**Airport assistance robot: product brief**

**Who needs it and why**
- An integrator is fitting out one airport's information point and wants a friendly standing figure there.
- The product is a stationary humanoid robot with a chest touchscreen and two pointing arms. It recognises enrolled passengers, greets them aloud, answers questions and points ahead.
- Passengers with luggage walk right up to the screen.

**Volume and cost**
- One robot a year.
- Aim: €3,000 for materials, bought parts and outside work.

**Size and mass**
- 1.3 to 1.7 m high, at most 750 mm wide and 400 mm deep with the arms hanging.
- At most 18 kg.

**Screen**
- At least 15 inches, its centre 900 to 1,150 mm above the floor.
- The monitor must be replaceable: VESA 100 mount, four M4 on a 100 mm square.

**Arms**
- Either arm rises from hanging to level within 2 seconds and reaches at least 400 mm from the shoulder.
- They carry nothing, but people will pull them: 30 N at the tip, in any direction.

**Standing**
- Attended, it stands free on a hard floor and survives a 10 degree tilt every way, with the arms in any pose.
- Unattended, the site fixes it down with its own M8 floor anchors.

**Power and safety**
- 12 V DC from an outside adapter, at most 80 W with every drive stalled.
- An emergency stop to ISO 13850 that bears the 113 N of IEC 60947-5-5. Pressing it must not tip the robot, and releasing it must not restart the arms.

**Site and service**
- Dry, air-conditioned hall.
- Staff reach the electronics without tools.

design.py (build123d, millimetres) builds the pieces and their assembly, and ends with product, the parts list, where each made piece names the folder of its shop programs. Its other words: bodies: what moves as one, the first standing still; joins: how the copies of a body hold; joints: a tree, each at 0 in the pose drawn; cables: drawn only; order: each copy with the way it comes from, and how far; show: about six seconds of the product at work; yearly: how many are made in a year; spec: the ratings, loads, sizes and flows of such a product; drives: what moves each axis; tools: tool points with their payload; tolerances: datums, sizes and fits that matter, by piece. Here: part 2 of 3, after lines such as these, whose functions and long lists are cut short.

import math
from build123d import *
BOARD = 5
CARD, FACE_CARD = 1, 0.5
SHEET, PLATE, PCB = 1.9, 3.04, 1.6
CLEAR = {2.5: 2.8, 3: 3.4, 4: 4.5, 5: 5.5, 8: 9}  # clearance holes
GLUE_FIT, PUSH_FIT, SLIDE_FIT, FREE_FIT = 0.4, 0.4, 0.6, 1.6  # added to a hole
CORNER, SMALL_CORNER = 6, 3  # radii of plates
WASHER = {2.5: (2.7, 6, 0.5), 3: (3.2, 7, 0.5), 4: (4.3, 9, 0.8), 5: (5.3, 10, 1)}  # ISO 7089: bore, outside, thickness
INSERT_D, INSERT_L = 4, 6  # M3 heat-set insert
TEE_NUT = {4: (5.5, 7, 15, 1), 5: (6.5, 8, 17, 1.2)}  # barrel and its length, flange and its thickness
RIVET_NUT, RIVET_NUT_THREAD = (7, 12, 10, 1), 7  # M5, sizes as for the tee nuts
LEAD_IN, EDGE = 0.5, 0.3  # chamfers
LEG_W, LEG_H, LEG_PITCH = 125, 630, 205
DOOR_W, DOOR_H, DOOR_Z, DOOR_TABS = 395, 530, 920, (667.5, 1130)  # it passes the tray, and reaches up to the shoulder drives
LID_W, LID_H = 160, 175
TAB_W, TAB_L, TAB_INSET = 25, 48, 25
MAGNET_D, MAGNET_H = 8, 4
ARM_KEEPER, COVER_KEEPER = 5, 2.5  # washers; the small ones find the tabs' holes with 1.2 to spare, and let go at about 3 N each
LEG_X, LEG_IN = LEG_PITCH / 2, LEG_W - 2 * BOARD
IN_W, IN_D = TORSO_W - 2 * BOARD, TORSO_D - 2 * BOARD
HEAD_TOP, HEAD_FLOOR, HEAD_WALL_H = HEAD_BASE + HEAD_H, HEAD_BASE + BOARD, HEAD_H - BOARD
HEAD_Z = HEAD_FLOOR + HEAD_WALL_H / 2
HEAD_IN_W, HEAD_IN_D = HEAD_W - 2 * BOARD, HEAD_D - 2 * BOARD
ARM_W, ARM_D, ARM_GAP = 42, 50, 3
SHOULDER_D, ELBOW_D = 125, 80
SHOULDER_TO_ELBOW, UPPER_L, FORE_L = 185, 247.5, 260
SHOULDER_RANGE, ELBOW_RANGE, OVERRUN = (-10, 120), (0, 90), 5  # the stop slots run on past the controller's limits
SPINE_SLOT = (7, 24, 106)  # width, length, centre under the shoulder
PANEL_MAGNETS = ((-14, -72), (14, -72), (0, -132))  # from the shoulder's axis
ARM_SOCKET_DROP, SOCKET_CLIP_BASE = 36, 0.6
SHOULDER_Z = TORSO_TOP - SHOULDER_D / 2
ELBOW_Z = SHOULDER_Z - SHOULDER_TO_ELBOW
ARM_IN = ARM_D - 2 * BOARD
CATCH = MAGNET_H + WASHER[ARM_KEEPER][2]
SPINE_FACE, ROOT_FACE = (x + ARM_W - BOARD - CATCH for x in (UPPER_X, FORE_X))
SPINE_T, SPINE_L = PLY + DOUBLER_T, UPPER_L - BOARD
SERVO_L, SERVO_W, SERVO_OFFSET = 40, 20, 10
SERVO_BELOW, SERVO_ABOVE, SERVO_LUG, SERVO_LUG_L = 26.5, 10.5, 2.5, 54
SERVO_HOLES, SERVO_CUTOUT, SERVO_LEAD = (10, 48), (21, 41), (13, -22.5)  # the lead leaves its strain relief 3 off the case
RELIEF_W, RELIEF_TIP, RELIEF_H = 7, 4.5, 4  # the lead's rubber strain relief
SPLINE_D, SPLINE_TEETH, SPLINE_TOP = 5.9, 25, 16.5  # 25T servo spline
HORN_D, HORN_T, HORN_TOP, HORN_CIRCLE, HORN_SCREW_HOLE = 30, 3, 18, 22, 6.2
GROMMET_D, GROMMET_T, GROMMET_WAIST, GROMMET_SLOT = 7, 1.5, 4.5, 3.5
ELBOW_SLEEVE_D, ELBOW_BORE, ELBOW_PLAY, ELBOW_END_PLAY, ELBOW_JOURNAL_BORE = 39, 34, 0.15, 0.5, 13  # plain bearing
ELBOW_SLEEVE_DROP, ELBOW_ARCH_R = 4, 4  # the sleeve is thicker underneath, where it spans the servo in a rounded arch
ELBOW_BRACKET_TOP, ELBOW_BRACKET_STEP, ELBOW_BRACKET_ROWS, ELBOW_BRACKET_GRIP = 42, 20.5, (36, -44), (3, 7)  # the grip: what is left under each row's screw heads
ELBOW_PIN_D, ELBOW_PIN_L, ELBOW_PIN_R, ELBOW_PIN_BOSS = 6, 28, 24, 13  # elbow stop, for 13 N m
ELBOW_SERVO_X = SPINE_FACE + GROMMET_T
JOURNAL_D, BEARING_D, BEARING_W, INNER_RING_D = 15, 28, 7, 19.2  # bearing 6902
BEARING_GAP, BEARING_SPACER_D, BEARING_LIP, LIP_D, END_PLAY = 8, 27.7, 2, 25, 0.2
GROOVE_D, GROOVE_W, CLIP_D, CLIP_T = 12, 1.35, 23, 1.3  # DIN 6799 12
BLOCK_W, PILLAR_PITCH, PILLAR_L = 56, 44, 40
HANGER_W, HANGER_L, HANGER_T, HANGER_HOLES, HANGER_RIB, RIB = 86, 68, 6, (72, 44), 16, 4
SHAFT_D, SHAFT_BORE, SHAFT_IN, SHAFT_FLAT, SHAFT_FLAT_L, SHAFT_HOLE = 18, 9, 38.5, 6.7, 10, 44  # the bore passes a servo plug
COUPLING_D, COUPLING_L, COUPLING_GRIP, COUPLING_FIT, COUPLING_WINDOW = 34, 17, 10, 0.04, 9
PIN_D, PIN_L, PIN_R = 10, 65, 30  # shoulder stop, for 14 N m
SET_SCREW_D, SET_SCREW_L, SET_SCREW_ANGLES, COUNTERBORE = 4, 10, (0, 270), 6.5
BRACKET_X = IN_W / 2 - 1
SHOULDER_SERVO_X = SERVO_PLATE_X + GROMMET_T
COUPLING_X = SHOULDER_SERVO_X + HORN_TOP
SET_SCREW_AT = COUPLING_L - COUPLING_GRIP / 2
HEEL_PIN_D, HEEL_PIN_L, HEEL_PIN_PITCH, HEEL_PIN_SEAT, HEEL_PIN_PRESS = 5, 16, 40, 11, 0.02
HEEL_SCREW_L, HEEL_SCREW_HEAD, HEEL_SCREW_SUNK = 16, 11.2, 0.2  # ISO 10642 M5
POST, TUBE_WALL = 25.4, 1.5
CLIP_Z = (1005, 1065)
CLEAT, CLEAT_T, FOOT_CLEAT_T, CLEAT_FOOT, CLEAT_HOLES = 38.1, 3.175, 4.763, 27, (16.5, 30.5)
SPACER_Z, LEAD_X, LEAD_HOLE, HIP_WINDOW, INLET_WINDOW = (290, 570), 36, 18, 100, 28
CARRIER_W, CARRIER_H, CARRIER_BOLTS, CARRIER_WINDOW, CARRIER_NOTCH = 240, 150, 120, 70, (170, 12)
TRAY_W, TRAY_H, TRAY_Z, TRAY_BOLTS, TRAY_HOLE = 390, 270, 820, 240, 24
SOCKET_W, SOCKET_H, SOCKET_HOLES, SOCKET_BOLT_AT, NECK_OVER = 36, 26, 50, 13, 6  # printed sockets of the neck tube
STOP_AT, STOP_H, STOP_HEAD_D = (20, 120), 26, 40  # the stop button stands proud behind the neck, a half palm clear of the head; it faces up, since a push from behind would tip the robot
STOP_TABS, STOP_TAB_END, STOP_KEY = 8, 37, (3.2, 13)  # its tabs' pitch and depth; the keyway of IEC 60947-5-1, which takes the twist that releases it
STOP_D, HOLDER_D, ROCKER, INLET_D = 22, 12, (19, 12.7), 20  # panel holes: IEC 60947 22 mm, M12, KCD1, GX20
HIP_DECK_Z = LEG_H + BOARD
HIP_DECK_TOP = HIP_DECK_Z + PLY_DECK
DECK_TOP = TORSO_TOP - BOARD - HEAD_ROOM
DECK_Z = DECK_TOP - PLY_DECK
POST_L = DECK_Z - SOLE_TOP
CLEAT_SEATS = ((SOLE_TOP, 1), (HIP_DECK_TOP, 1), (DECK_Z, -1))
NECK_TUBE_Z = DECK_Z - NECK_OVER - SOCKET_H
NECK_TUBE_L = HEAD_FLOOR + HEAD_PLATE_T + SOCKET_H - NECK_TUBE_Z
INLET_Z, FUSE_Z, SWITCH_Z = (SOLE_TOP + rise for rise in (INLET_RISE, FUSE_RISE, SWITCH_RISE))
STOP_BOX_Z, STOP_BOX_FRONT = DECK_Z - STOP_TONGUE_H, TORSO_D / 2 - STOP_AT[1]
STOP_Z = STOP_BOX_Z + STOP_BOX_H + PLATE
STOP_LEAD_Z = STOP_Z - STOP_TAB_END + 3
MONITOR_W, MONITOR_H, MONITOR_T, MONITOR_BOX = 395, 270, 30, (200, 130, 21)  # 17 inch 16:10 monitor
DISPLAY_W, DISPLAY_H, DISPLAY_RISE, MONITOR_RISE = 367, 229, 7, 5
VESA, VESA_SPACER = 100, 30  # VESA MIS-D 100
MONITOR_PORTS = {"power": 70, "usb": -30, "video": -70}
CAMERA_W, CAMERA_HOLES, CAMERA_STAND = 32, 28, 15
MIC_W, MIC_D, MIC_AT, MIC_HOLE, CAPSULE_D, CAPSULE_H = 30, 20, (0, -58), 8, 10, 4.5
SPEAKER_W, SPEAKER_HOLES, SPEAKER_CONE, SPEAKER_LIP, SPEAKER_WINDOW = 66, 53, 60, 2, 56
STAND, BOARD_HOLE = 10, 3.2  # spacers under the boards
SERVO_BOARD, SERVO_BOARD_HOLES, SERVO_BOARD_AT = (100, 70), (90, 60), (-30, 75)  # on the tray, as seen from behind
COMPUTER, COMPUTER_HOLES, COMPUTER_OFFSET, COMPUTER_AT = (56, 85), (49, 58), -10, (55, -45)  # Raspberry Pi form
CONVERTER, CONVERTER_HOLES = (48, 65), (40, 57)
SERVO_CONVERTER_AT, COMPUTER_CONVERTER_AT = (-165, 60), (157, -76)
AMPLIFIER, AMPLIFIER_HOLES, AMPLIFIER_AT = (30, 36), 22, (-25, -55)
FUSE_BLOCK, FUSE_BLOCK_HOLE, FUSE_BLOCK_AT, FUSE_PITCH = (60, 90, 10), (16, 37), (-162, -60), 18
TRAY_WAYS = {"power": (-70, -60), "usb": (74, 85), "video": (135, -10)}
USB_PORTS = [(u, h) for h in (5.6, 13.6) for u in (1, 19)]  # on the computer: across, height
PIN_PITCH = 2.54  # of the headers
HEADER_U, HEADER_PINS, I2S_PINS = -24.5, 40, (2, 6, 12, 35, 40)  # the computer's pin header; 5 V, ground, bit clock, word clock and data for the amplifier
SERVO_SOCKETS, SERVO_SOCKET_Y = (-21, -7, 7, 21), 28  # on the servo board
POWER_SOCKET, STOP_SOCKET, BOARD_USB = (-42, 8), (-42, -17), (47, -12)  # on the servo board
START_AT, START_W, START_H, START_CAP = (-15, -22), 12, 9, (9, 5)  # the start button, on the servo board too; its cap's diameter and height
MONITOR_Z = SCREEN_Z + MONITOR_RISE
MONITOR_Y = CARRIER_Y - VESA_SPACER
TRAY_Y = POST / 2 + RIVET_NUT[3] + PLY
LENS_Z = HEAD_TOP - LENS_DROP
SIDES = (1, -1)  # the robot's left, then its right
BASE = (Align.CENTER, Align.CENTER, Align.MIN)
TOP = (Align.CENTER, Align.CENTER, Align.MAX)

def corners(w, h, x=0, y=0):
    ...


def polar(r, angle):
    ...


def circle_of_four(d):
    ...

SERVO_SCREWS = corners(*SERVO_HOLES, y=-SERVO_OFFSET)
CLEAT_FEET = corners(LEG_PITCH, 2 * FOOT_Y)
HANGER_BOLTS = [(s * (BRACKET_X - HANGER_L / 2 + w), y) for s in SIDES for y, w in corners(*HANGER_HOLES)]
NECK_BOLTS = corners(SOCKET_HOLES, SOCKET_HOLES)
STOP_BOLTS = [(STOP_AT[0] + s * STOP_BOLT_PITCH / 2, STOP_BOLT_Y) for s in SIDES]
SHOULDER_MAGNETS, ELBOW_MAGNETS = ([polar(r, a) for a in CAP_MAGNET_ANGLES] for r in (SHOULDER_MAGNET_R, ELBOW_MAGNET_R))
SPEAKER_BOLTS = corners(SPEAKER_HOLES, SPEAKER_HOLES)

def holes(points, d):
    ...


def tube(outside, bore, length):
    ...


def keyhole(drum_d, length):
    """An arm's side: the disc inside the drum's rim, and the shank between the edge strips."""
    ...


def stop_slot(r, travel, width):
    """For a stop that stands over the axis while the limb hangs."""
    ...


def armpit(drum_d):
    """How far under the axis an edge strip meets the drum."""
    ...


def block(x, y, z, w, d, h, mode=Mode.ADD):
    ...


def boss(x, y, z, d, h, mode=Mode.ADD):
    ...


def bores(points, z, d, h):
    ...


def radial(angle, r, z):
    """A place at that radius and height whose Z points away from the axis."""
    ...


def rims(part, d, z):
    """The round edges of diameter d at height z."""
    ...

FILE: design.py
def make_forearm_inner_panel():
    with BuildPart() as part:
        with BuildSketch():
            keyhole(ELBOW_D, FORE_L - BOARD)
            holes([(0, 0)], ELBOW_SLEEVE_D + 2 * ELBOW_SLEEVE_DROP + ARM_GAP)
            stop_slot(ELBOW_PIN_R, ELBOW_RANGE, ELBOW_PIN_BOSS + ARM_GAP)
        extrude(amount=BOARD)
    return part.part


def make_forearm_outer_panel():
    with BuildPart() as part:
        with BuildSketch():
            Rectangle(ARM_IN, FORE_L - BOARD, align=(Align.CENTER, Align.MAX))
            holes([(0, 0)], ELBOW_D - 2 * CARD)
        extrude(amount=BOARD)
    return part.part


def make_servo_board():
    with BuildPart() as part:
        with BuildSketch():
            RectangleRounded(*SERVO_BOARD, SMALL_CORNER)
            holes(corners(*SERVO_BOARD_HOLES), BOARD_HOLE)
        extrude(amount=PCB)
    return part.part


# ---------------------------------------------------------------- bought units
def spline():
    Polygon(*[polar(SPLINE_D / 2 - 0.25 * (k % 2), 180 * k / SPLINE_TEETH) for k in range(2 * SPLINE_TEETH)], align=None)


def make_servo_case():
    with BuildPart() as part:
        with BuildSketch(Plane.XY.offset(-SERVO_BELOW)):
            with Locations((0, -SERVO_OFFSET)):
                RectangleRounded(SERVO_W, SERVO_L, 1.5)
        extrude(amount=SERVO_BELOW + SERVO_ABOVE)
        block(0, -SERVO_OFFSET, 0, SERVO_W - 2, SERVO_LUG_L, SERVO_LUG)
        boss(0, 0, SERVO_ABOVE, 13, 2)
        with BuildSketch(Plane.XY.offset(SERVO_LEAD[1])):
            end = SERVO_L / 2 - SERVO_OFFSET
            Polygon((-RELIEF_W / 2, end), (RELIEF_W / 2, end), (RELIEF_TIP / 2, SERVO_LEAD[0]), (-RELIEF_TIP / 2, SERVO_LEAD[0]), align=None)
        extrude(amount=RELIEF_H / 2, both=True)
        bores(SERVO_SCREWS, 0, GROMMET_WAIST, SERVO_LUG)
        for x, y in SERVO_SCREWS:
            block(x, y + math.copysign(GROMMET_WAIST / 2, y), 0, GROMMET_SLOT, GROMMET_WAIST, SERVO_LUG, Mode.SUBTRACT)
        bores([(0, 0)], 2, 6.05, SPLINE_TOP)
    return part.part


def make_servo_grommet():
    # The brass eyelet that the screw is drawn down on is one with the rubber
    with BuildPart() as part:
        boss(0, 0, 0, GROMMET_WAIST, SERVO_LUG)
        for z in (-GROMMET_T, SERVO_LUG):
            boss(0, 0, z, GROMMET_D, GROMMET_T)
        bores([(0, 0)], -GROMMET_T, WASHER[3][0], SERVO_LUG + 2 * GROMMET_T)
    return part.part


def make_servo_output():
    with BuildPart() as part:
        boss(0, 0, 2, 6, SERVO_ABOVE)
        with BuildSketch(Plane.XY.offset(SERVO_ABOVE)):
            spline()
        extrude(amount=SPLINE_TOP - SERVO_ABOVE)
        bores([(0, 0)], SPLINE_TOP - 6, 3, 6)
    return part.part


def make_servo_horn():
    with BuildPart() as part:
        boss(0, 0, HORN_TOP - HORN_T, HORN_D, HORN_T)
        boss(0, 0, HORN_TOP - HORN_T - 2, 9, 2)
        with BuildSketch():
            spline()
        extrude(amount=SPLINE_TOP, mode=Mode.SUBTRACT)
        bores([(0, 0)], 0, 3.2, HORN_TOP)
        bores(circle_of_four(HORN_CIRCLE), 0, 3, HORN_TOP)
    return part.part


def make_bearing_inner():
    with BuildPart() as part:
        add(tube(INNER_RING_D, JOURNAL_D, BEARING_W))
        chamfer(rims(part, JOURNAL_D, 0) + rims(part, JOURNAL_D, BEARING_W), 0.3)
    return part.part


def make_bearing_outer():
    # Balls and seals are drawn with the outer ring
    with BuildPart() as part:
        add(tube(BEARING_D, INNER_RING_D + 0.2, BEARING_W))
        chamfer(rims(part, BEARING_D, 0) + rims(part, BEARING_D, BEARING_W), 0.3)
    return part.part


PLUGS = {"usb": ((12, 4.5, 9), (15, 7.5, 20)), "usb-b": ((8, 7.3, 9), (12, 11, 20)), "usb-c": ((8.3, 2.5, 6), (11, 6, 16)),
         "hdmi": ((14, 4.5, 9), (20, 10, 22)), "micro-hdmi": ((6, 2.4, 6), (11, 6, 18)), "dc": ((5.5, 5.5, 9), (10, 10, 22)),
         "servo": ((7.6, 2.5, 8), (7.8, 3, 6)), "stop": ((5, 2.5, 8), (5.2, 3, 6)), "supply": ((10, 5.5, 8), (10.2, 11, 12))}  # nose and grip: width, height, length
PLUGS["arm"] = PLUGS["servo"]
HEADERS = {"servo": (10.2, 5, 12), "arm": (10.2, 4.2, 12), "stop": (7.6, 5, 12), "supply": (12.2, 8.6, 12)}  # shrouded and keyed
PLUG_GRIP = 0.04


def make_plug(kind):
    nose, grip = PLUGS[kind]
    with BuildPart() as part:
        with BuildSketch():
            RectangleRounded(grip[0], grip[1], 0.4 * grip[1])
        extrude(amount=grip[2])
        plug_nose(kind, Location(), Mode.ADD)
    return part.part


def plug_nose(kind, place, mode=Mode.SUBTRACT):
    w, h, length = PLUGS[kind][0]
    if mode == Mode.SUBTRACT:
        w, h = w - PLUG_GRIP, h - PLUG_GRIP
    with Locations(place):
        Cylinder(w / 2, length, align=TOP, mode=mode) if kind == "dc" else Box(w, h, length, align=TOP, mode=mode)
        if kind in HEADERS:
            with Locations((0, h / 2, 0)):
                Box(2, 1.2, length, align=TOP, mode=mode)  # key


def make_header(kind):
    with BuildPart() as part:
        block(0, 0, 0, *HEADERS[kind])
        plug_nose(kind, Location((0, 0, HEADERS[kind][2])))
    return part.part


def make_cable_clip():
    with BuildPart() as part:
        block(0, 0, 0, 22, 20, 1.5)
        with BuildSketch(Plane.XZ):
            with Locations((0, 11)):
                RectangleRounded(22, 22, 3)
                RectangleRounded(19, 19, 1.5, mode=Mode.SUBTRACT)
        extrude(amount=4, both=True)
    return part.part


def make_socket_clip():
    """Two jaws on an adhesive base; the arm's socket presses in and pulls out."""
    w, h, length = HEADERS["arm"]
    with BuildPart() as part:
        block(0, 0, 0, w + 8, length, SOCKET_CLIP_BASE)
        block(0, 0, 0, w + 2, length - 4, SOCKET_CLIP_BASE + h)
        block(0, 0, SOCKET_CLIP_BASE, w - PLUG_GRIP, length, h, Mode.SUBTRACT)
    return part.part


def port(x, y, z, way):
    """A socket's mouth on a unit that lies in XY; the plug stands along way."""
    return Plane((x, y, z), (way[1], -way[0], 0), (*way, 0)).location


MONITOR_SOCKETS = {kind: port(MONITOR_PORTS[use], -MONITOR_BOX[1] / 2, MONITOR_BOX[2] / 2, (0, -1)) for kind, use in (("dc", "power"), ("usb-b", "usb"), ("hdmi", "video"))}
USB_SOCKETS = [port(u, COMPUTER[1] / 2 + 2, h, (0, 1)) for u, h in USB_PORTS]
COMPUTER_SOCKETS = {kind: port(COMPUTER[0] / 2 + 1, v, PCB + 1.7, (1, 0)) for kind, v in (("usb-c", -31), ("micro-hdmi", -16.5))}


def make_monitor():
    """Z runs forward from the VESA face."""
    front_at = MONITOR_BOX[2] + MONITOR_T
    with BuildPart() as part:
        block(0, 0, 0, *MONITOR_BOX)
        with BuildSketch(Plane.XY.offset(MONITOR_BOX[2])):
            RectangleRounded(MONITOR_W, MONITOR_H, 4)
        extrude(amount=MONITOR_T)
        block(0, DISPLAY_RISE, front_at - 2, DISPLAY_W, DISPLAY_H, 2, Mode.SUBTRACT)
        bores(corners(VESA, VESA), 0, 4, 8)
        for kind, place in MONITOR_SOCKETS.items():
            plug_nose(kind, place)
    return part.part


def make_computer():
    with BuildPart() as part:
        with BuildSketch():
            RectangleRounded(*COMPUTER, 3)
            holes(corners(*COMPUTER_HOLES, y=COMPUTER_OFFSET), 2.7)
        extrude(amount=PCB)
        for u, _ in USB_PORTS[:2]:
            block(u, COMPUTER[1] / 2 - 6.5, PCB, 14, 17, 16)
        block(-18, COMPUTER[1] / 2 - 8.5, PCB, 16, 21, 13.5)  # network socket
        block(HEADER_U, COMPUTER_OFFSET, PCB, 5, 51, 8.5)  # pin header
        for v, w in ((-31, 9.2), (-16.5, 7.4), (-3, 7.4)):
            block(COMPUTER[0] / 2 - 2.5, v, PCB, 7, w, 3.4)
        block(-4, -13, PCB, 20, 20, 3)  # heat sink
        with Locations((-4, -13, PCB)):
            with GridLocations(3.8, 0, 6, 1):
                Box(1, 20, 12, align=BASE)
        for place in USB_SOCKETS:
            plug_nose("usb", place)
        for kind, place in COMPUTER_SOCKETS.items():
            plug_nose(kind, place)
    return part.part


def make_converter():
    with BuildPart() as part:
        with BuildSketch():
            RectangleRounded(*CONVERTER, 2)
            holes(corners(*CONVERTER_HOLES), BOARD_HOLE)
        extrude(amount=PCB)
        for s in SIDES:
            block(0, s * (CONVERTER[1] / 2 - 4), PCB, 11, 8, 10)  # screw terminals
            block(s * 15, 0, PCB, 2, 42, 20)  # heat sink
            with Locations((s * 19, 0, PCB)):
                with GridLocations(0, 5.8, 1, 8):
                    Box(8, 1.4, 20, align=BASE)
            for u in (-6, 6):
                boss(u, s * 18, PCB, 10, 16)
        with Locations((0, 0, PCB + 4)):
            Torus(7, 4.5)
    return part.part


def make_amplifier():
    with BuildPart() as part:
        with BuildSketch():
            RectangleRounded(*AMPLIFIER, 2)
            holes([(s * AMPLIFIER_HOLES / 2, s * AMPLIFIER_HOLES / 2) for s in SIDES], BOARD_HOLE)
        extrude(amount=PCB)
        block(0, 0, PCB, 6, 6, 1)
        boss(-7, 9, PCB, 8, 10)
        block(AMPLIFIER[0] / 2 - 3.5, -2, PCB, 7, 15, 6)  # input socket
        block(2, 3.5 - AMPLIFIER[1] / 2, PCB, 10, 7, 9)  # speaker terminals
    return part.part


def make_fuse_block():
    w, length, h = FUSE_BLOCK
    with BuildPart() as part:
        with BuildSketch():
            RectangleRounded(w, length, 5)
            holes([(s * FUSE_BLOCK_HOLE[0], s * FUSE_BLOCK_HOLE[1]) for s in SIDES], CLEAR[3])
        extrude(amount=h)
        for k in (-1, 0, 1):
            block(-4, k * FUSE_PITCH, h, 24, 10, 6)
            block(-4, k * FUSE_PITCH, h, 19, 5, 16)  # blade fuse
            block(w / 2 - 6, k * FUSE_PITCH, h, 12, 13, 10)  # branch terminals
        for s in SIDES:
            block(0, s * (length / 2 - 6), h, 12, 12, 10)  # feed and return terminals
    return part.part


def make_speaker():
    with BuildPart() as part:
        with BuildSketch():
            RectangleRounded(SPEAKER_W, SPEAKER_W, 6)
            holes(SPEAKER_BOLTS, CLEAR[3])
        extrude(amount=SPEAKER_LIP)
        with Locations((0, 0, SPEAKER_LIP)):
            Cone(SPEAKER_CONE / 2, 16, 14, align=BASE)
        boss(0, 0, SPEAKER_LIP + 14, 40, 13)
        block(0, 24, SPEAKER_LIP + 6, 14, 10, 3)  # solder tags
        Cone(SPEAKER_CONE / 2 - 3, 8, 12, align=BASE, mode=Mode.SUBTRACT)
    return part.part


def make_camera():
    """Z runs forward from the board's front."""
    with BuildPart() as part:
        with BuildSketch():
            RectangleRounded(CAMERA_W, CAMERA_W, 2)
            holes(corners(CAMERA_HOLES, CAMERA_HOLES), 2.4)
        extrude(amount=-PCB)
        block(0, 0, 0, 15, 15, 6)
        boss(0, 0, 6, 13, CAMERA_STAND - 7)
        with Locations((0, 0, CAMERA_STAND - 1)):
            Cone(2.3, 2, BOARD + 0.5, align=BASE)  # pinhole lens
        block(0, -12, -PCB - 5, 10, 6, 5)
    return part.part


def make_microphone():
    """The capsule looks down through the pad and the head's floor; the socket is on top."""
    with BuildPart() as part:
        block(0, 0, 0, MIC_W, MIC_D, PCB)
        boss(0, 0, -CAPSULE_H, CAPSULE_D, CAPSULE_H)
        block(MIC_W / 2 - 3, 0, PCB, 6, 10, 5)
    return part.part


def make_inlet():
    """Panel parts: the panel's face is z = 0, the body lies below."""
    with BuildPart() as part:
        boss(0, 0, 0, INLET_D + 3, 2)
        boss(0, 0, -10, INLET_D, 18)
        boss(0, 0, -1, INLET_D - 3, 9, Mode.SUBTRACT)
        block(0, INLET_D / 2 - 1.8, -1, 2, 1.6, 9)  # key
        for s in SIDES:
            boss(s * 3, 0, -15, 2.4, 21)
    return part.part


def make_stop_button():
    with BuildPart() as part:
        boss(0, 0, -14, STOP_D, 28)
        boss(0, 0, 0, STOP_D + 7, 8)
        boss(0, 0, 14, STOP_HEAD_D, STOP_H - 14)
        fillet(rims(part, STOP_HEAD_D, STOP_H), 6)
        boss(0, 0, -30, STOP_D - 2, 16)
        block(0, STOP_D / 2, -2.5, STOP_KEY[0] - PUSH_FIT, 3, 2.5)  # key
        for s in SIDES:
            block(s * STOP_TABS / 2, 0, -STOP_TAB_END, 1, 5, 7)
    return part.part


def make_start_button():
    """Stands on the servo board, behind the door."""
    with BuildPart() as part:
        block(0, 0, 0, START_W, START_W, START_H)
        boss(0, 0, START_H, *START_CAP)
    return part.part


def make_fuse_holder():
    with BuildPart() as part:
        boss(0, 0, 0, HOLDER_D + 3, 3)
        boss(0, 0, 3, HOLDER_D, 6)
        block(0, 0, 7.5, 1.2, HOLDER_D, 1.5, Mode.SUBTRACT)
        boss(0, 0, -10, HOLDER_D, 10)
        boss(0, 0, -24, HOLDER_D - 1, 14)
        for s in SIDES:
            block(0, s * 3, -30, 4, 1, 6)
    return part.part


def make_main_switch():
    w, h = ROCKER
    with BuildPart() as part:
        block(0, 0, 0, w + 2, h + 2.3, 2)
        block(0, 0, -11, w, h, 11)
        with BuildSketch(Plane.XZ):
            Polygon((-8, 2), (8, 2), (8, 5), (0, 3), (-8, 2.5), align=None)
        extrude(amount=5, both=True)
        with BuildSketch(Plane.XZ):
            Polygon((-w / 2 - 0.5, -SHEET), (-w / 2, -8), (w / 2, -8), (w / 2 + 0.5, -SHEET), align=None)
        extrude(amount=3, both=True)  # snap wings
        for s in SIDES:
            block(s * (w / 2 - 1.4), 0, -8, 1.2, h, 7, Mode.SUBTRACT)
            block(s * 3.5, 0, -17, 0.8, 4.8, 6)
    return part.part


# ---------------------------------------------------------------- fasteners
CAP_HEADS = {3: (5.5, 3, 2.5), 4: (7, 4, 3), 5: (8.5, 5, 4)}  # ISO 4762: across, high, key
BUTTON_HEADS = {2.5: (4.7, 1.4, 1.5), 3: (5.7, 1.65, 2), 4: (7.6, 2.2, 2.5), 5: (9.5, 2.75, 3)}  # ISO 7380
NUTS = {2.5: (5, 2), 3: (5.5, 2.4), 4: (7, 3.2), 5: (8, 4.7), HOLDER_D: (14, 3), INLET_D: (23, 3), STOP_D: (26, 5)}  # across flats, high
LOCK_NUTS = {3: 4, 4: 5, 5: 6.2}  # ISO 10511: height with the collar


def hexagon(flats, z, h, mode=Mode.ADD):
    with BuildSketch(Plane.XY.offset(z)) as outline:
        RegularPolygon(flats / 2, 6, major_radius=False)
    extrude(outline.sketch, amount=h, mode=mode)


def make_cap_screw(d, length):
    across, high, key = CAP_HEADS[d]
    with BuildPart() as part:
        boss(0, 0, -length, d, length)
        boss(0, 0, 0, across, high)
        chamfer(rims(part, d, -length) + rims(part, across, high), 0.1 * d)
        hexagon(key, 0.45 * high, high, Mode.SUBTRACT)
    return part.part


def make_button_screw(d, length):
    across, high, key = BUTTON_HEADS[d]
    with BuildPart() as part:
        with BuildSketch(Plane.XZ):
            with BuildLine():
                Polyline((0.25 * across, high), (0, high), (0, -length), (0.4 * d, -length), (d / 2, 0.1 * d - length), (d / 2, 0), (across / 2, 0), (across / 2, 0.15 * high))
                RadiusArc((0.25 * across, high), (across / 2, 0.15 * high), 0.6 * across)
            make_face()
        revolve(axis=Axis.Z)
        hexagon(key, 0.3 * high, high, Mode.SUBTRACT)
    return part.part


def make_heel_screw():
    cone = (HEEL_SCREW_HEAD - 5) / 2
    with BuildPart() as part:
        boss(0, 0, -HEEL_SCREW_L, 5, HEEL_SCREW_L - cone)
        Cone(5 / 2, HEEL_SCREW_HEAD / 2, cone, align=TOP)
        chamfer(rims(part, 5, -HEEL_SCREW_L), LEAD_IN)
        hexagon(3, -2.2, 2.2, Mode.SUBTRACT)
    return part.part


def make_set_screw():
    with BuildPart() as part:
        boss(0, 0, -SET_SCREW_L, SET_SCREW_D, SET_SCREW_L)
        chamfer(rims(part, SET_SCREW_D, -SET_SCREW_L), 0.45)
        hexagon(2, -3, 3, Mode.SUBTRACT)
    return part.part


def make_camera_screw():
    with BuildPart() as part:
        boss(0, 0, -7.7, 2.2, 7.7)
        with Locations((0, 0, -9.5)):
            Cone(0.2, 1.1, 1.8, align=BASE)
        boss(0, 0, 0, 4.2, 1.8)
        fillet(rims(part, 4.2, 1.8), 0.7)
        block(0, 0, 0.9, 2.2, 0.5, 1, Mode.SUBTRACT)
        block(0, 0, 0.9, 0.5, 2.2, 1, Mode.SUBTRACT)
    return part.part


def make_nut(d, locking=False):
    flats, high = NUTS[d]
    with BuildPart() as part:
        hexagon(flats, 0, high)
        if locking:
            boss(0, 0, high, 0.94 * flats, LOCK_NUTS[d] - high)
        bores([(0, 0)], 0, d, 2 * high)
    return part.part


def make_flanged_nut(d, sizes):
    # A tee nut's prongs and a rivet nut's bulge are left off
    barrel, length, flange, t = sizes
    with BuildPart() as part:
        boss(0, 0, -length, barrel, length)
        boss(0, 0, 0, flange, t)
        bores([(0, 0)], -length, d, length + t)
    return part.part


def make_rivet_nut():
    with BuildPart() as part:
        add(make_flanged_nut(5, RIVET_NUT))
        bores([(0, 0)], RIVET_NUT_THREAD - RIVET_NUT[1], CLEAR[5], RIVET_NUT[1])
    return part.part


def make_washer(d):
    bore, outside, t = WASHER[d]
    return tube(outside, bore, t)


def make_pillar(d, length, stud):
    """A hexagon spacer with a stud below and a thread above."""
    with BuildPart() as part:
        hexagon(NUTS[d][0], 0, length)
        boss(0, 0, -stud, d, stud)
        bores([(0, 0)], length - 8, d, 8)
    return part.part


def make_spacer(d):
    """A hexagon spacer, tapped right through."""
    with BuildPart() as part:
        hexagon(NUTS[d][0], 0, STAND)
        bores([(0, 0)], 0, d, STAND)
    return part.part


def make_shaft_clip():
    with BuildPart() as part:
        with BuildSketch():
            Circle(CLIP_D / 2)
            holes([(0, 0)], GROOVE_D)
            Rectangle(CLIP_D, 0.85 * GROOVE_D, align=(Align.MIN, Align.CENTER), mode=Mode.SUBTRACT)
        extrude(amount=CLIP_T)
    return part.part


def make_insert():
    with BuildPart() as part:
        boss(0, 0, -INSERT_L, INSERT_D, INSERT_L)
        bores([(0, 0)], -INSERT_L, 3, INSERT_L)
    return part.part


def round_part(d, length, edge):
    with BuildPart() as part:
        boss(0, 0, 0, d, length)
        chamfer(part.edges().filter_by(GeomType.CIRCLE), edge)
    return part.part


def make_magnet():
    return round_part(MAGNET_D, MAGNET_H, 0.2)


def make_stop_pin():
    return round_part(PIN_D, PIN_L, 1)


def make_elbow_stop_pin():
    return round_part(ELBOW_PIN_D, ELBOW_PIN_L, 0.6)


def make_heel_pin():
    return round_part(HEEL_PIN_D, HEEL_PIN_L, LEAD_IN)


# ---------------------------------------------------------------- places: each names the way that the piece's Z points
def up(x, y, z):
    return Location((x, y, z))


def down(x, y, z):
    return Plane((x, y, z), (1, 0, 0), (0, 0, -1)).location


def fore(x, y, z):
    return Plane((x, y, z), (1, 0, 0), (0, -1, 0)).location

def aft(x, y, z):
    return Plane((x, y, z), (-1, 0, 0), (0, 1, 0)).location


def outward(s, x, z):
    return Plane((s * x, 0, z), (0, s, 0), (s, 0, 0)).location


def inward(s, x, z):
    return Plane((s * x, 0, z), (0, -s, 0), (-s, 0, 0)).location


def upright(s, x, t, z, y=0):
    """A flat piece from x to x + t on side s, its X toward the back: the same piece serves both sides."""
    return Plane((x if s > 0 else -x - t, y, z), (0, 1, 0), (1, 0, 0)).location


def each(place, points, z=0, flip=False):
    return [place * (down if flip else up)(x, y, z) for x, y in points]


TRAY = aft(0, TRAY_Y, TRAY_Z)
ON_SERVO_BOARD = TRAY * up(*SERVO_BOARD_AT, STAND)
SERVO_HEADERS = [ON_SERVO_BOARD * up(u, SERVO_SOCKET_Y, PCB) for u in SERVO_SOCKETS]
SUPPLY_HEADER, STOP_HEADER = (ON_SERVO_BOARD * up(*at, PCB) * Rot(0, 0, 90) for at in (POWER_SOCKET, STOP_SOCKET))
ON_COMPUTER = TRAY * up(*COMPUTER_AT, STAND)
MONITOR = fore(0, MONITOR_Y, MONITOR_Z)
CAMERA = fore(0, CAMERA_STAND - HEAD_IN_D / 2, LENS_Z)
STOP = up(*STOP_AT, STOP_Z)
INLET, FUSE, SWITCH = (aft(LEG_X + LEAD_X, LEG_IN / 2, z) for z in (INLET_Z, FUSE_Z, SWITCH_Z))
SHOULDER_SERVOS = [outward(s, SHOULDER_SERVO_X, SHOULDER_Z) for s in SIDES]
ELBOW_SERVOS = [outward(s, ELBOW_SERVO_X, ELBOW_Z) for s in SIDES]
SERVOS = SHOULDER_SERVOS + ELBOW_SERVOS
ELBOWS = [outward(s, SPINE_FACE, ELBOW_Z) for s in SIDES]
NUT_PLATES = [v * up(0, k * SERVO_HOLES[1] / 2 - SERVO_OFFSET, -GROMMET_T - t - PLATE) * Rot(0, 0, 90 - 90 * k) for servos, t in ((SHOULDER_SERVOS, SHEET), (ELBOW_SERVOS, SPINE_T)) for v in servos for k in (-1, 1)]
NUT_PLATES += [v * up(0, y, -SPINE_T - PLATE) * Rot(0, 0, 180 * (y < 0)) for v in ELBOWS for y in ELBOW_BRACKET_ROWS]
BRACKETS = [inward(s, BRACKET_X, SHOULDER_Z) for s in SIDES]
CLOCKING = [Rot(0, 0, 45 * (s - 1)) for s in SIDES]  # on both sides one set screw faces the door, and the other faces down
COUPLINGS = [outward(s, COUPLING_X, SHOULDER_Z) * turn for s, turn in zip(SIDES, CLOCKING)]
SET_SCREWS = [place * radial(a, SHAFT_FLAT + SET_SCREW_L, SET_SCREW_AT) for place in COUPLINGS for a in SET_SCREW_ANGLES]
ARM_SOCKET_X = SPINE_FACE + SOCKET_CLIP_BASE + HEADERS["arm"][1] / 2
ARM_SOCKETS = [down(s * ARM_SOCKET_X, 0, SHOULDER_Z - ARM_SOCKET_DROP) * Rot(0, 0, 90) for s in SIDES]
BEARINGS = [b * up(0, 0, BEARING_LIP + k * (BEARING_W + BEARING_GAP)) for b in BRACKETS for k in (0, 1)]
CLEATS = [Plane((s * LEG_X, k * POST / 2, z), (k * way, 0, 0), (0, 0, way)).location for z, way in CLEAT_SEATS for s in SIDES for k in (-1, 1)]
CLEAT_BOLTS = [(s * LEG_X, z + way * h) for z, way in CLEAT_SEATS for s in SIDES for h in CLEAT_HOLES]
CARRIER_FIXINGS, TRAY_FIXINGS = corners(LEG_PITCH, CARRIER_BOLTS, y=MONITOR_Z), corners(LEG_PITCH, TRAY_BOLTS, y=TRAY_Z)
DECK_NUTS = each(down(0, 0, HIP_DECK_Z), CLEAT_FEET) + each(up(0, 0, DECK_TOP), CLEAT_FEET)
HUNG = [down(*p, DECK_Z - HANGER_T) for p in HANGER_BOLTS] + [down(*p, DECK_Z - NECK_OVER) for p in NECK_BOLTS]
STOP_HUNG = [down(*p, STOP_BOX_Z) for p in STOP_BOLTS]
NECK_CROSS = (NECK_TUBE_Z + SOCKET_BOLT_AT, NECK_TUBE_Z + NECK_TUBE_L - SOCKET_BOLT_AT)
TABS = [fore(s * (w - TAB_W) / 2, y, z) * Rot(0, 0, 90 - 90 * s)
        for w, y, heights in ((DOOR_W, IN_D / 2, DOOR_TABS), (LID_W, HEAD_IN_D / 2, [HEAD_Z + k * (LID_H / 2 - TAB_INSET) for k in (-1, 1)])) for s in SIDES for z in heights]
TABS += [fore(s * LEG_X + k * (LEG_IN - TAB_W) / 2, LEG_IN / 2, z - TAB_L + TAB_W / 2) * Rot(0, 0, 90) for s in SIDES for k in SIDES for z in SPACER_Z]
ARM_CATCHES = [place for s in SIDES for place in each(inward(s, SPINE_FACE + CATCH, SHOULDER_Z), [*SHOULDER_MAGNETS, *PANEL_MAGNETS]) + each(inward(s, ROOT_FACE + CATCH, ELBOW_Z), ELBOW_MAGNETS)]


def mouth(header, kind):
    return header * up(0, 0, HEADERS[kind][2])


def strips(x, axis_z, drum_d, length):
    z = axis_z - (armpit(drum_d) + length - BOARD) / 2
    return [face(s * (x + ARM_W / 2), k * ARM_IN / 2, z) for s in SIDES for face, k in ((fore, -1), (aft, 1))]


# ---------------------------------------------------------------- cables
RED, BLACK, ORANGE = "red plastic", "black plastic", "orange plastic"
PAIR, SERVO_CORES = (RED, BLACK), ("brown plastic", RED, ORANGE)
NEAR_ROW, FAR_ROW = 24, 29  # how far behind the middle the cables run in the clips


def on(place, *points):
    return [(place * Location(p)).position for p in points]


def lead(d, finish, points, carried=("", 0)):
    """A cable along straight runs between the points, with round bends. carried: the moving body that its first points lie on, and how many."""
    points, through = [Vector(p) for p in points], []
    ways = [(b - a).normalized() for a, b in zip(points, points[1:])]
    for k, p in enumerate(points):
        body = carried[0] if k < carried[1] else "frame"
        before, after = ways[max(k - 1, 0)], ways[min(k, len(ways) - 1)]
        back = (3.5 * d + 1) * math.tan(math.radians(before.get_angle(after)) / 2)
        for spot, way in ((p - before * back, before), (p + after * back, after)) if back > 0.1 else ((p, after),):
            through.append([body, [round(v, 2) for v in spot], [round(v, 3) for v in way]])
    return {"d": d, "finish": finish, "through": through}


def cores(d, finishes, points, pitch, carried=("", 0), terminals=(), pins=()):
    """Cores that start pitch apart and run side by side all the way. terminals: where each comes from, if these lie further apart. pins: each one's last straight, into its own way of a plug or header."""
    points, leads = [Vector(p) for p in points], []
    ways = [(b - a).normalized() for a, b in zip(points, points[1:])]
    for k, finish in enumerate(finishes):
        aside = Vector(pitch) * (k - (len(finishes) - 1) / 2)
        core = [points[0] + aside]
        for p, a, b in zip(points[1:], ways, ways[1:] + ways[-1:]):
            slide = aside.dot(b) / (1 + a.dot(b))
            core.append(p + aside - a * slide)
            aside -= (a + b) * slide
        if pins:
            core[-2:] = pins[k]
        leads.append(lead(d, finish, [*terminals[k:k + 1], *core], carried))
    return leads


def tray(*points):
    return on(TRAY, *points)


def leaving(place, kind, clear):
    """The end of a plug's grip, and a point that far beyond it."""
    return on(place, (0, 0, PLUGS[kind][1][2]), (0, 0, PLUGS[kind][1][2] + clear))


def entering(place, kind, clear):
    return leaving(place, kind, clear)[::-1]


def pin_row(header, kind, count, pitch, clear):
    """The straights into a plug's ways, from pin 1 on."""
    return [entering(mouth(header, kind) * up((k - (count - 1) / 2) * pitch, 0, 0), kind, clear) for k in range(count)]


def header_pin(number, *heights):
    """Points over a pin of the computer's header. It counts from the end away from the USB sockets, and the even pins lie along the board's edge."""
    row, even = divmod(number - 1, 2)
    return on(ON_COMPUTER, *[(HEADER_U + (0.5 - even) * PIN_PITCH, COMPUTER_OFFSET + (row + 0.5 - HEADER_PINS / 4) * PIN_PITCH, PCB + h) for h in heights])


def clipped(x, y, rising=False):
    """A run behind a post, through both its clips."""
    return [(x, y, CLIP_Z[1] + 42), (x, y, CLIP_Z[0] - 20)][::-1 if rising else 1]


def power_cables():
    riser, pin_y, fuse_y, switch_y, loop_y = LEG_X + LEAD_X, *(LEG_IN / 2 - depth for depth in (15, 30, 17, 44))
    (fu, fv), (su, sv), (cu, cv) = FUSE_BLOCK_AT, SERVO_CONVERTER_AT, COMPUTER_CONVERTER_AT
    branch, level, half, feed = fu + FUSE_BLOCK[0] / 2, FUSE_BLOCK[2] + 5, CONVERTER[1] / 2, FUSE_BLOCK[1] / 2
    turn, edge_u, low_v = branch + 18, -5 - TRAY_W / 2, 22 - TRAY_H / 2
    supply_in, stop_in = entering(mouth(SUPPLY_HEADER, "supply"), "supply", 15), entering(mouth(STOP_HEADER, "stop"), "stop", 14)
    dc_in = entering(MONITOR * MONITOR_SOCKETS["dc"], "dc", 0)[0]
    return [
        # 12 V: inlet, main fuse, main switch, fuse block, and the return
        lead(2.6, RED, [(riser + 3, pin_y, INLET_Z), (riser + 3, loop_y, INLET_Z), (riser + 1, loop_y, FUSE_Z - 3), (riser + 1, fuse_y, FUSE_Z - 3)]),
        lead(2.6, RED, [(riser, fuse_y, FUSE_Z + 3), (riser, loop_y, FUSE_Z + 3), (riser - 3.5, loop_y, SWITCH_Z), (riser - 3.5, switch_y, SWITCH_Z)]),
        lead(2.6, RED, [(riser + 3.5, switch_y, SWITCH_Z), (riser + 3.5, 0, SWITCH_Z), (riser + 3.5, 0, HIP_DECK_TOP + 10),
                        *tray((edge_u, -TRAY_H / 2 - 5, level), (edge_u, fv + feed + 16, level), (fu, fv + feed + 16, level), (fu, fv + feed, level))]),
        lead(2.6, BLACK, [(riser - 3, pin_y, INLET_Z), (riser - 3, 0, INLET_Z), (riser - 3, 0, HIP_DECK_TOP + 10), *tray((fu, -TRAY_H / 2 - 5, level), (fu, fv - feed, level))]),
        # fused branches: servo converter, monitor, computer converter
        *cores(2.2, PAIR, tray((branch, fv + FUSE_PITCH, level), (turn, fv + FUSE_PITCH, level), (turn, sv - half - 14, level), (su, sv - half - 14, level), (su, sv - half, level)), (0, 0, 5)),
        *cores(1.8, PAIR, [*tray((branch, fv, level), (*TRAY_WAYS["power"], level)), (dc_in.X, dc_in.Y, TRAY_Z + fv), dc_in], (0, 0, 3)),
        *cores(1.8, PAIR, tray((branch, fv - FUSE_PITCH, level), (turn, fv - FUSE_PITCH, level), (turn, low_v, level), (cu + half + 16, low_v, level), (cu + half + 16, cv, level), (cu + half, cv, level)), (0, 0, 5)),
        # 5 V to the computer, 6 V to the servo board, and the stop loop
        *cores(1.6, PAIR, [*tray((cu - half, cv, level), (cu - half - 6, cv, level)), *entering(ON_COMPUTER * COMPUTER_SOCKETS["usb-c"], "usb-c", 6)], (0, 0, -3)),
        *cores(2.6, PAIR, [*tray((su, sv + half, level), (su, sv + half + 18, level), (su + 45, sv + half + 18, supply_in[0].Y - TRAY_Y)), *supply_in], (5, 0, 0),
               pins=pin_row(SUPPLY_HEADER, "supply", 2, 2 * PIN_PITCH, 15)),
        *cores(1.4, PAIR, [(STOP_AT[0], STOP_AT[1] - 22, STOP_LEAD_Z), (STOP_AT[0], FAR_ROW, STOP_LEAD_Z), (STOP_AT[0], FAR_ROW, STOP_LEAD_Z - 40), *clipped(LEG_X - 3, FAR_ROW),
                           (LEG_X, stop_in[0].Y, TRAY_Z + TRAY_H / 2), (LEG_X, stop_in[0].Y, stop_in[0].Z), *stop_in], (3, 0, 0),
               terminals=[(STOP_AT[0] + k * STOP_TABS / 2, STOP_AT[1] - 2.5, STOP_LEAD_Z) for k in (-1, 1)]),
    ]


def signal_cables():
    (au, av), (pu, pv), video = AMPLIFIER_AT, COMPUTER_AT, TRAY_WAYS["video"]
    usb = [leaving(ON_COMPUTER * place, "usb", 16) for place in USB_SOCKETS]
    top, low, tags, nano = STAND + PCB, STAND + USB_PORTS[0][1], HIP_DECK_TOP + SPEAKER_LIP + 7.5, SERVO_BOARD_AT[1] + BOARD_USB[1]
    beside_bolt, mic_z = POST / 4, HEAD_FLOOR + BOARD + 4
    return [
        # video, servo commands, touch
        lead(4.5, BLACK, [*leaving(ON_COMPUTER * COMPUTER_SOCKETS["micro-hdmi"], "micro-hdmi", 30), *tray((video[0], video[1] - 22, 30), (video[0], video[1] + 5, 20), (*video, -50)), *entering(MONITOR * MONITOR_SOCKETS["hdmi"], "hdmi", 40)]),
        lead(3.5, BLACK, [usb[0][0], *tray((pu + USB_PORTS[0][0], nano, low)), *on(ON_SERVO_BOARD, (*BOARD_USB, PCB + 4))]),
        lead(3.5, BLACK, [usb[1][0], *tray((*TRAY_WAYS["usb"], low), (*TRAY_WAYS["usb"], -40), (TRAY_WAYS["usb"][0] - 20, TRAY_WAYS["usb"][1] - 20, -60)), *entering(MONITOR * MONITOR_SOCKETS["usb-b"], "usb-b", 40)]),
        # sound: 5 V, ground and three I2S lines to the amplifier, then the speaker
        *cores(1.2, (RED, BLACK, ORANGE, ORANGE, ORANGE), tray((au + AMPLIFIER[0] / 2, av - 2, top + 3), (au + 35, av - 2, top + 3), (au + 35, av - 2, top + 20), (pu + HEADER_U, av - 2, top + 20), (pu + HEADER_U, av - 2, top + 8.5)), (0, 0, PIN_PITCH),
               pins=[header_pin(number, 20, 8.5) for number in I2S_PINS]),
        *cores(1.4, PAIR, [*tray((au + 2, av - AMPLIFIER[1] / 2, top + 5), (au + 2, -95, top + 5), (au + 2, -110, 28), (au + 2, -TRAY_H / 2, 28)), (0, TRAY_Y + 28, tags), (0, 29, tags)], (4, 0, 0)),
        # camera and microphone, up the neck tube on either side of its cross bolts
        lead(3, BLACK, [*usb[2], (usb[2][0].X, 46, TRAY_Z + TRAY_H / 2 - 15), *clipped(5 - LEG_X, FAR_ROW, True), (0, -beside_bolt, NECK_TUBE_Z - 48), (0, -beside_bolt, HEAD_FLOOR + 55), *on(CAMERA, (0, -45, -PCB - 2.5), (0, -15, -PCB - 2.5))]),
        lead(3, BLACK, [*usb[3], (usb[3][0].X, 46, TRAY_Z + TRAY_H / 2 - 15), *clipped(-2 - LEG_X, FAR_ROW, True), (-70, 14, NECK_TUBE_Z - 53), (0, beside_bolt, NECK_TUBE_Z - 38), (0, beside_bolt, HEAD_FLOOR + 55),
                        (45, beside_bolt, HEAD_FLOOR + 55), (45, MIC_AT[1], mic_z), (MIC_W / 2, MIC_AT[1], mic_z)]),
    ]


def servo_cables(s, side, elbow_header, shoulder_header):
    shoulder_pins, elbow_pins = (pin_row(header, "servo", 3, PIN_PITCH, 12) for header in (shoulder_header, elbow_header))
    shoulder_in, elbow_in = shoulder_pins[1], elbow_pins[1]
    shoulder_x, elbow_x, cap_x, hub_x = s * (SHOULDER_SERVO_X + SERVO_LEAD[1]), s * (ELBOW_SERVO_X + SERVO_LEAD[1]), s * (ARM_SOCKET_X + 0.5), s * (COUPLING_X + (COUPLING_L - COUPLING_GRIP) / 2)
    slot, z, loop = SHOULDER_Z - SPINE_SLOT[2], SHOULDER_Z, hub_x - s * 30
    return [
        *cores(1.3, SERVO_CORES, [(shoulder_x, 0, z + SERVO_LEAD[0]), (shoulder_x, 0, z + 24), (shoulder_x, NEAR_ROW, z + 24), (shoulder_x, NEAR_ROW, z - 35), *clipped(s * (LEG_X + 1), NEAR_ROW),
                                  shoulder_in[0] + Vector(0, 0, 45), *shoulder_in], (0, 1.3, 0), pins=shoulder_pins),
        # the elbow servo's own lead climbs the arm to a socket under the shoulder cap; out of its clip, the socket passes the spine's bore when the arm is taken off
        *cores(1.3, SERVO_CORES, [(elbow_x, 0, ELBOW_Z + SERVO_LEAD[0]), (elbow_x, 0, slot - 14), (cap_x, 0, slot + 10), (cap_x, 0, z - ARM_SOCKET_DROP - HEADERS["arm"][2] - PLUGS["arm"][1][2])], (0, -1.3, 0), (f"{side} upper arm", 4)),
        # its extension passes through the hollow shaft, and leaves the coupling in a slack loop that unwinds as the arm rises
        *cores(1.3, SERVO_CORES, [(cap_x, 0, z - ARM_SOCKET_DROP), (cap_x, 0, z), (hub_x, 0, z), (hub_x, 0, z + 27), (hub_x, 15, z + 17), (hub_x, 25, z), (hub_x, 56, z),
                                  (hub_x, 56, z - 90), (loop, 48, z - 90), (loop, 40, z - 40), (s * (LEG_X - 5), NEAR_ROW, z - 40), clipped(s * (LEG_X - 5), NEAR_ROW)[1], elbow_in[0] + Vector(0, 0, 35), *elbow_in], (0, -1.3, 0), (f"{side} upper arm", 4), pins=elbow_pins),
    ]


# ---------------------------------------------------------------- what the product lists
# These screws turn or shake, or must stay when their neighbours are undone. They are bought with a nylon locking patch: liquid thread lock crazes PETG.
LOCKED = ("Sole screw", "Inlet plate screw", "Heel screw", "Deck bolt", "Hanger bolt", "Tray screw", "Monitor screw", "Spacer screw", "Computer spacer screw", "Fuse block screw", "Pillar screw", "Servo screw", "Horn screw",
          "Coupling screw", "Set screw", "Spine screw", "Elbow servo screw", "Elbow bracket screw", "Root screw", "Stop housing bolt")


def named(name):
    return f"{name}, nylon patch" if name in LOCKED else name


def c(name, *numbers):
    return [f"{named(name)}-{k}" for k in numbers or (1,)]


def run(name, first, count):
    return c(name, *range(first, first + count))


def made(material, finish, *names):
    return {name: {"folder": name.lower().replace(" ", "_"), "material": material, "finish": finish} for name in names}


def bought(what, *names, **more):
    return {named(name): {"bought": what, **more} for name in names}


def thread(d, pitch, z0, z1, at=(0, 0), male=False):
    return {"male": male, "d": d, "pitch": pitch, "from": [*at, z0], "to": [*at, z1]}


def join(kind, first, *others):
    return [[first[0], other, kind] for copies in others for other in copies]


def pairs(kind, firsts, seconds):
    return [[a, b, kind] for a, b in zip(firsts, seconds)]


def put(copies, way=None, travel=60):
    return {"put": copies, "from": list(way), "travel": travel} if way else {"put": copies}


def group(name, way, travel, *steps):
    return [{"group": name, "steps": list(steps)}, put([f"@{name}"], way, travel)]


UP, DOWN, FRONT, BACK, LEFT, RIGHT = (0, 0, 1), (0, 0, -1), (0, -1, 0), (0, 1, 0), (1, 0, 0), (-1, 0, 0)
WHITE = "white card"  # the foam board's facing
BUS_SERVO = "standard size, 180 degrees, steel 25T spline, potentiometer, reports position, current and temperature, overload cut-off"
SHOULDER_SERVO = f"serial bus servo 6 V 2.2 A, 2 N m stall, metal gears 275:1, {BUS_SERVO}"
ELBOW_SERVO = f"serial bus servo 6 V 1.4 A, 1 N m stall, metal gears 250:1, {BUS_SERVO}"
SPLINE_THREAD = [thread(3, 0.5, SPLINE_TOP, SPLINE_TOP - 6)]

PIECES = {
    **made("foam", WHITE, "Leg face", "Leg side", "Leg inlet panel", "Leg cover", "Torso front", "Torso back", "Torso side", "Torso top", "Torso bottom", "Door",
           "Screen frame face", "Screen frame rail", "Screen frame stile", "Neck face", "Neck side", "Head face", "Head back", "Head lid", "Head side", "Head top", "Head floor",
           "Upper arm inner panel", "Upper arm outer panel", "Upper arm strip", "Shoulder cap", "Forearm inner panel", "Forearm outer panel", "Forearm strip", "Elbow cap", "Arm end"),
    **made("card", WHITE, "Shoulder rim", "Elbow rim"),
    **made("card", "black card", "Eye", "Smile"),
    **made("foam", "dark grey foam", "Microphone pad"),
    **made("rubber", "black rubber", "Sole pad"),
    **made("plywood", "plywood", "Leg spacer", "Hip deck", "Shoulder deck", "Screen carrier", "Electronics tray", "Magnet tab", "Arm spine", "Spine doubler", "Forearm root plate"),
    **made("mild steel S235", "white paint", "Sole"),
    **made("mild steel S235", "zinc steel", "Servo nut plate"),
    **made("aluminium 6061-T6", "aluminium", "Post", "Cleat", "Foot cleat", "Crush sleeve", "Neck tube", "Shoulder shaft", "Bearing spacer", "Shoulder coupling"),
    **made("acetal (POM)", "white plastic", "Elbow journal"),
    **made("aluminium 5052-H32", "aluminium", "Inlet plate", "Bearing retainer", "Servo plate", "Spine clamp plate"),
    **made("aluminium 5052-H32", "yellow paint", "Switch plate"),
    **made("PETG", "#3c6eb4 plastic", "Shoulder bracket", "Neck flange", "Head plate", "Camera bracket"),
    **made("PETG", "white plastic", "Elbow bracket", "Stop housing"),
    **made("FR4", "green", "Servo board"),
    **made("mild steel S235", "white paint", "Heel weight"),
    **bought(SHOULDER_SERVO, "Shoulder servo", finish="black plastic", grams=57),
    **bought(SHOULDER_SERVO, "Shoulder servo output", finish="steel", material="steel", grams=3, threads=SPLINE_THREAD),
    **bought(ELBOW_SERVO, "Elbow servo", finish="black plastic", grams=52),
    **bought(ELBOW_SERVO, "Elbow servo output", finish="steel", material="steel", grams=3, threads=SPLINE_THREAD),
    **bought("servo grommet with brass eyelet for M3", "Servo grommet", finish="black rubber", material="rubber"),
    **bought("servo disc horn 30 mm, 25T spline, 4 x M3", "Servo horn", finish="aluminium", material="aluminium", grams=6, threads=[thread(3, 0.5, HORN_TOP, HORN_TOP - HORN_T, p) for p in circle_of_four(HORN_CIRCLE)]),
    **bought("BEARING 6902", "Bearing outer ring", "Bearing inner ring"),
    **bought("17 inch capacitive touch monitor 1440 x 900, 12 V 14 W, HDMI and USB, VESA 100", "Touch monitor", finish="#07080c plastic", grams=1600, threads=[thread(4, 0.7, 0, 8, p) for p in corners(VESA, VESA)]),
    **bought("single-board computer 85 x 56 with heat sink and Wi-Fi, 5 V 3 A", "Computer", finish="green plastic", grams=60),
    **bought("step-down converter module 12 V to 6 V 8 A", "Servo converter", finish="#284f9b plastic", grams=70),
    **bought("step-down converter module 12 V to 5 V 8 A", "Computer converter", finish="#284f9b plastic", grams=70),
    **bought("I2S audio amplifier module 5 V 3 W", "Amplifier", finish="#284f9b plastic", grams=8),
    **bought("blade fuse block 12 V, three ways with return bus, fuses 2 A, 3 A and 7.5 A", "Fuse block", finish="black plastic", grams=110),
    **bought("loudspeaker 66 mm 4 ohm 5 W", "Speaker", finish="black paint", grams=130),
    **bought("USB camera module 1280 x 720 with pinhole lens, 5 V 1 W", "Camera", finish="black plastic", grams=15),
    **bought("USB microphone module 5 V", "Microphone", finish="green plastic", grams=5),
    **bought("GX20 locking socket, 2 pins, 12 V 10 A", "Power inlet", finish="chrome", grams=16, threads=[thread(INLET_D, 1, 0, -10, male=True)]),
    **bought("emergency stop button 22 mm, latching, twist to release, normally closed, 3 A, with panel gasket", "Emergency stop button", finish="red plastic", grams=35, threads=[thread(STOP_D, 1, 0, -14, male=True)]),
    **bought("push button for circuit boards, momentary, normally open, 12 V 1 A", "Start button", finish="white plastic", grams=3),
    **bought("panel fuse holder with 5 x 20 fuse 10 A", "Fuse holder", finish="black plastic", grams=6, threads=[thread(HOLDER_D, 1, 0, -10, male=True)]),
    **bought("snap-in rocker switch 12 V 16 A", "Main switch", finish="black plastic", material="PA6", grams=5),
    **{name: {"bought": f"panel nut M{d} x 1", "finish": "zinc steel", "material": "brass", "threads": [thread(d, 1, 0, NUTS[d][1])]} for name, d in (("Inlet nut", INLET_D), ("Stop button nut", STOP_D), ("Fuse holder nut", HOLDER_D))},
    **{name: {"bought": f"{what} plug, moulded on its lead", "finish": "black plastic", "grams": grams} for name, what, grams in
       (("USB plug", "USB-A", 6), ("Touch plug", "USB-B", 7), ("Computer power plug", "USB-C", 3), ("HDMI plug", "HDMI", 10), ("Micro HDMI plug", "micro HDMI", 4), ("Monitor power plug", "5.5 x 2.1 barrel", 5))},
    **{f"{name} {half}": {"bought": f"{kind} {what}", "finish": finish, "grams": grams} for half, kind in (("socket", "keyed board header"), ("plug", "keyed plug")) for name, what, finish, grams in
       (("Servo", "3 x 2.54, 3 A", "black plastic", 1), ("Stop loop", "2 x 2.54, 3 A", "black plastic", 1), ("Supply", "2 x 5.08, 12 A", "green plastic", 3))},
    **bought("keyed socket 3 x 2.54, 3 A, on a servo extension lead", "Arm socket", finish="black plastic", grams=1),
    **bought("self-adhesive cable clip 22 mm", "Cable clip", finish="white plastic", material="PA6"),
    **bought("self-adhesive flat clip 10 mm", "Socket clip", finish="white plastic", material="PA6"),
    **{name: {"bought": f"tee nut M{d} x {TEE_NUT[d][1]} with four prongs", "finish": "zinc steel", "material": "steel", "threads": [thread(d, pitch, -TEE_NUT[d][1], TEE_NUT[d][3])]}
       for name, d, pitch in (("Hanger nut", 4, 0.7), ("Deck nut", 5, 0.8))},
    **bought("blind rivet nut M5, flat head", "Tray nut", finish="zinc steel", material="steel", threads=[thread(5, 0.8, RIVET_NUT_THREAD - RIVET_NUT[1], -RIVET_NUT[1])]),
    **bought(f"hexagon spacer M3 x {PILLAR_L}, male and female, stud 8", "Servo pillar", finish="brass", material="brass", threads=[thread(3, 0.5, 0, -8, male=True), thread(3, 0.5, PILLAR_L, PILLAR_L - 8)]),
    **bought(f"hexagon spacer M4 x {VESA_SPACER}, male and female", "Monitor spacer", finish="zinc steel", material="steel", threads=[thread(4, 0.7, 0, -6, male=True), thread(4, 0.7, VESA_SPACER, VESA_SPACER - 8)]),
    **bought(f"hexagon spacer M3 x {STAND}, tapped through", "Board spacer", finish="brass", material="brass", threads=[thread(3, 0.5, 0, STAND)]),
    **bought(f"hexagon spacer M2.5 x {STAND}, tapped through", "Computer spacer", finish="brass", material="brass", threads=[thread(2.5, 0.45, 0, STAND)]),
    **bought("ISO4762 M5x45", "Foot bolt"), **bought("ISO4762 M5x40", "Cleat bolt", "Post bolt"), **bought("ISO4762 M5x12", "Deck bolt"), **bought("ISO4762 M4x45", "Neck bolt"), **bought("ISO4762 M4x35", "Stop housing bolt"),
    **bought("ISO4762 M5x10", "Sole screw"), **bought("ISO4762 M5x8", "Inlet plate screw"), **bought(f"ISO10642 M5x{HEEL_SCREW_L}", "Heel screw"), **bought(f"ISO2338 {HEEL_PIN_D}x{HEEL_PIN_L}", "Heel pin"),
    **bought("ISO7380 M5x20", "Tray screw"), **bought("ISO7380 M4x16", "Hanger bolt"), **bought("ISO7380 M4x25", "Spine screw"), **bought("ISO7380 M4x12", "Monitor screw"),
    **bought("ISO7380 M3x30", "Root screw"), **bought("ISO7380 M3x25", "Elbow servo screw", "Elbow bracket screw"),
    **bought("ISO7380 M3x20", "Fuse block screw", "Coupling screw"), **bought("ISO7380 M3x16", "Speaker screw", "Servo screw"),
    **bought("ISO7380 M3x10", "Spacer screw"), **bought("ISO7380 M3x8", "Pillar screw", "Switch plate screw"), **bought("ISO7380 M3x6", "Horn screw", "Board screw"),
    **bought("ISO7380 M2.5x10", "Computer spacer screw"), **bought("ISO7380 M2.5x6", "Computer screw"),
    **bought("ISO7040 M5", "Cleat nut", "Post nut"), **bought("ISO10511 M4", "Neck nut"), **bought("ISO10511 M3", "Speaker nut"), **bought("ISO4032 M3", "Fuse block nut"),
    **bought("ISO7089 M5", "Post washer"), **bought("ISO7089 M4", "Hanger washer", "Monitor washer", "Neck washer"), **bought("ISO7089 M3", "Root washer"),
    **bought(f"ISO7089 M{ARM_KEEPER}", "Magnet keeper"), **bought(f"ISO7089 M{COVER_KEEPER}", "Cover keeper"),
    **bought("INSERT M3x6", "Bracket insert", "Housing insert"), **bought(f"ISO4026 M{SET_SCREW_D}x{SET_SCREW_L}", "Set screw"), **bought(f"DIN6799 {GROOVE_D}", "Shaft clip"),
    **bought(f"ISO2338 {PIN_D}x{PIN_L}", "Stop pin"), **bought(f"ISO2338 {ELBOW_PIN_D}x{ELBOW_PIN_L}", "Elbow stop pin"),
    **bought("TAPPING 2.2x9.5", "Camera screw"), **bought(f"MAGNET {MAGNET_D}x{MAGNET_H}", "Magnet"),
}


def leg(n):
    """Joins and steps for leg n, 1 being the left one."""
    sides, spacers, face, tabs = run("Leg side", 2 * n - 1, 2), run("Leg spacer", 2 * n - 1, 2), c("Leg face", n), run("Magnet tab", 4 * n + 5, 4)
    cover, tray_nuts = c("Leg inlet panel" if n == 1 else "Leg cover"), run("Tray nut", 2 * n - 1, 2)
    weight, pins = c("Heel weight", n), run("Heel pin", 2 * n - 1, 2)
    joins = [*join("press", weight, pins), *join("glue", c("Sole", n), c("Sole pad", n), face), *join("glue", c("Post", n), spacers, run("Cable clip", 2 * n - 1, 2)), *join("crimp", c("Post", n), tray_nuts),
             *join("glue", c("Torso bottom"), sides, face), *join("glue", face, sides, spacers), *(j for side in sides for j in join("glue", [side], spacers)),
             *pairs("glue", tabs, spacers * 2), *pairs("glue", tabs, [side for side in sides for _ in spacers]), *join("glue", cover, run("Cover keeper", 4 * n + 5, 4))]
    inlet = [put(c("Inlet plate"), BACK), put(run("Inlet plate screw", 1, 2), UP, 15), put(c("Power inlet"), BACK), put(c("Inlet nut"), FRONT, 20),
             put(c("Fuse holder"), BACK), put(c("Fuse holder nut"), FRONT, 35), put(c("Main switch"), BACK)]
    return joins, [*group(f"heel weight {n}", UP, 30, put(weight), put(pins, DOWN)), put(run("Heel screw", 2 * n - 1, 2), DOWN),
                   put(c("Sole pad", n), DOWN), put(run("Foot cleat", 2 * n - 1, 2), UP), put(run("Sole screw", 2 * n - 1, 2), UP),
                   *group(f"post {n}", UP, 60, put(c("Post", n)), put(run("Crush sleeve", 8 * n - 7, 8), FRONT)),
                   put(run("Foot bolt", 2 * n - 1, 2), BACK), put(run("Cleat nut", 2 * n - 1, 2), FRONT), put(spacers, UP, POST_L), *(inlet if n == 1 else ()),
                   put(sides[:1], LEFT, 30), put(sides[1:], RIGHT, 30), put(face, FRONT), put(tabs, BACK), put(run("Magnet", 4 * n + 5, 4), BACK)]
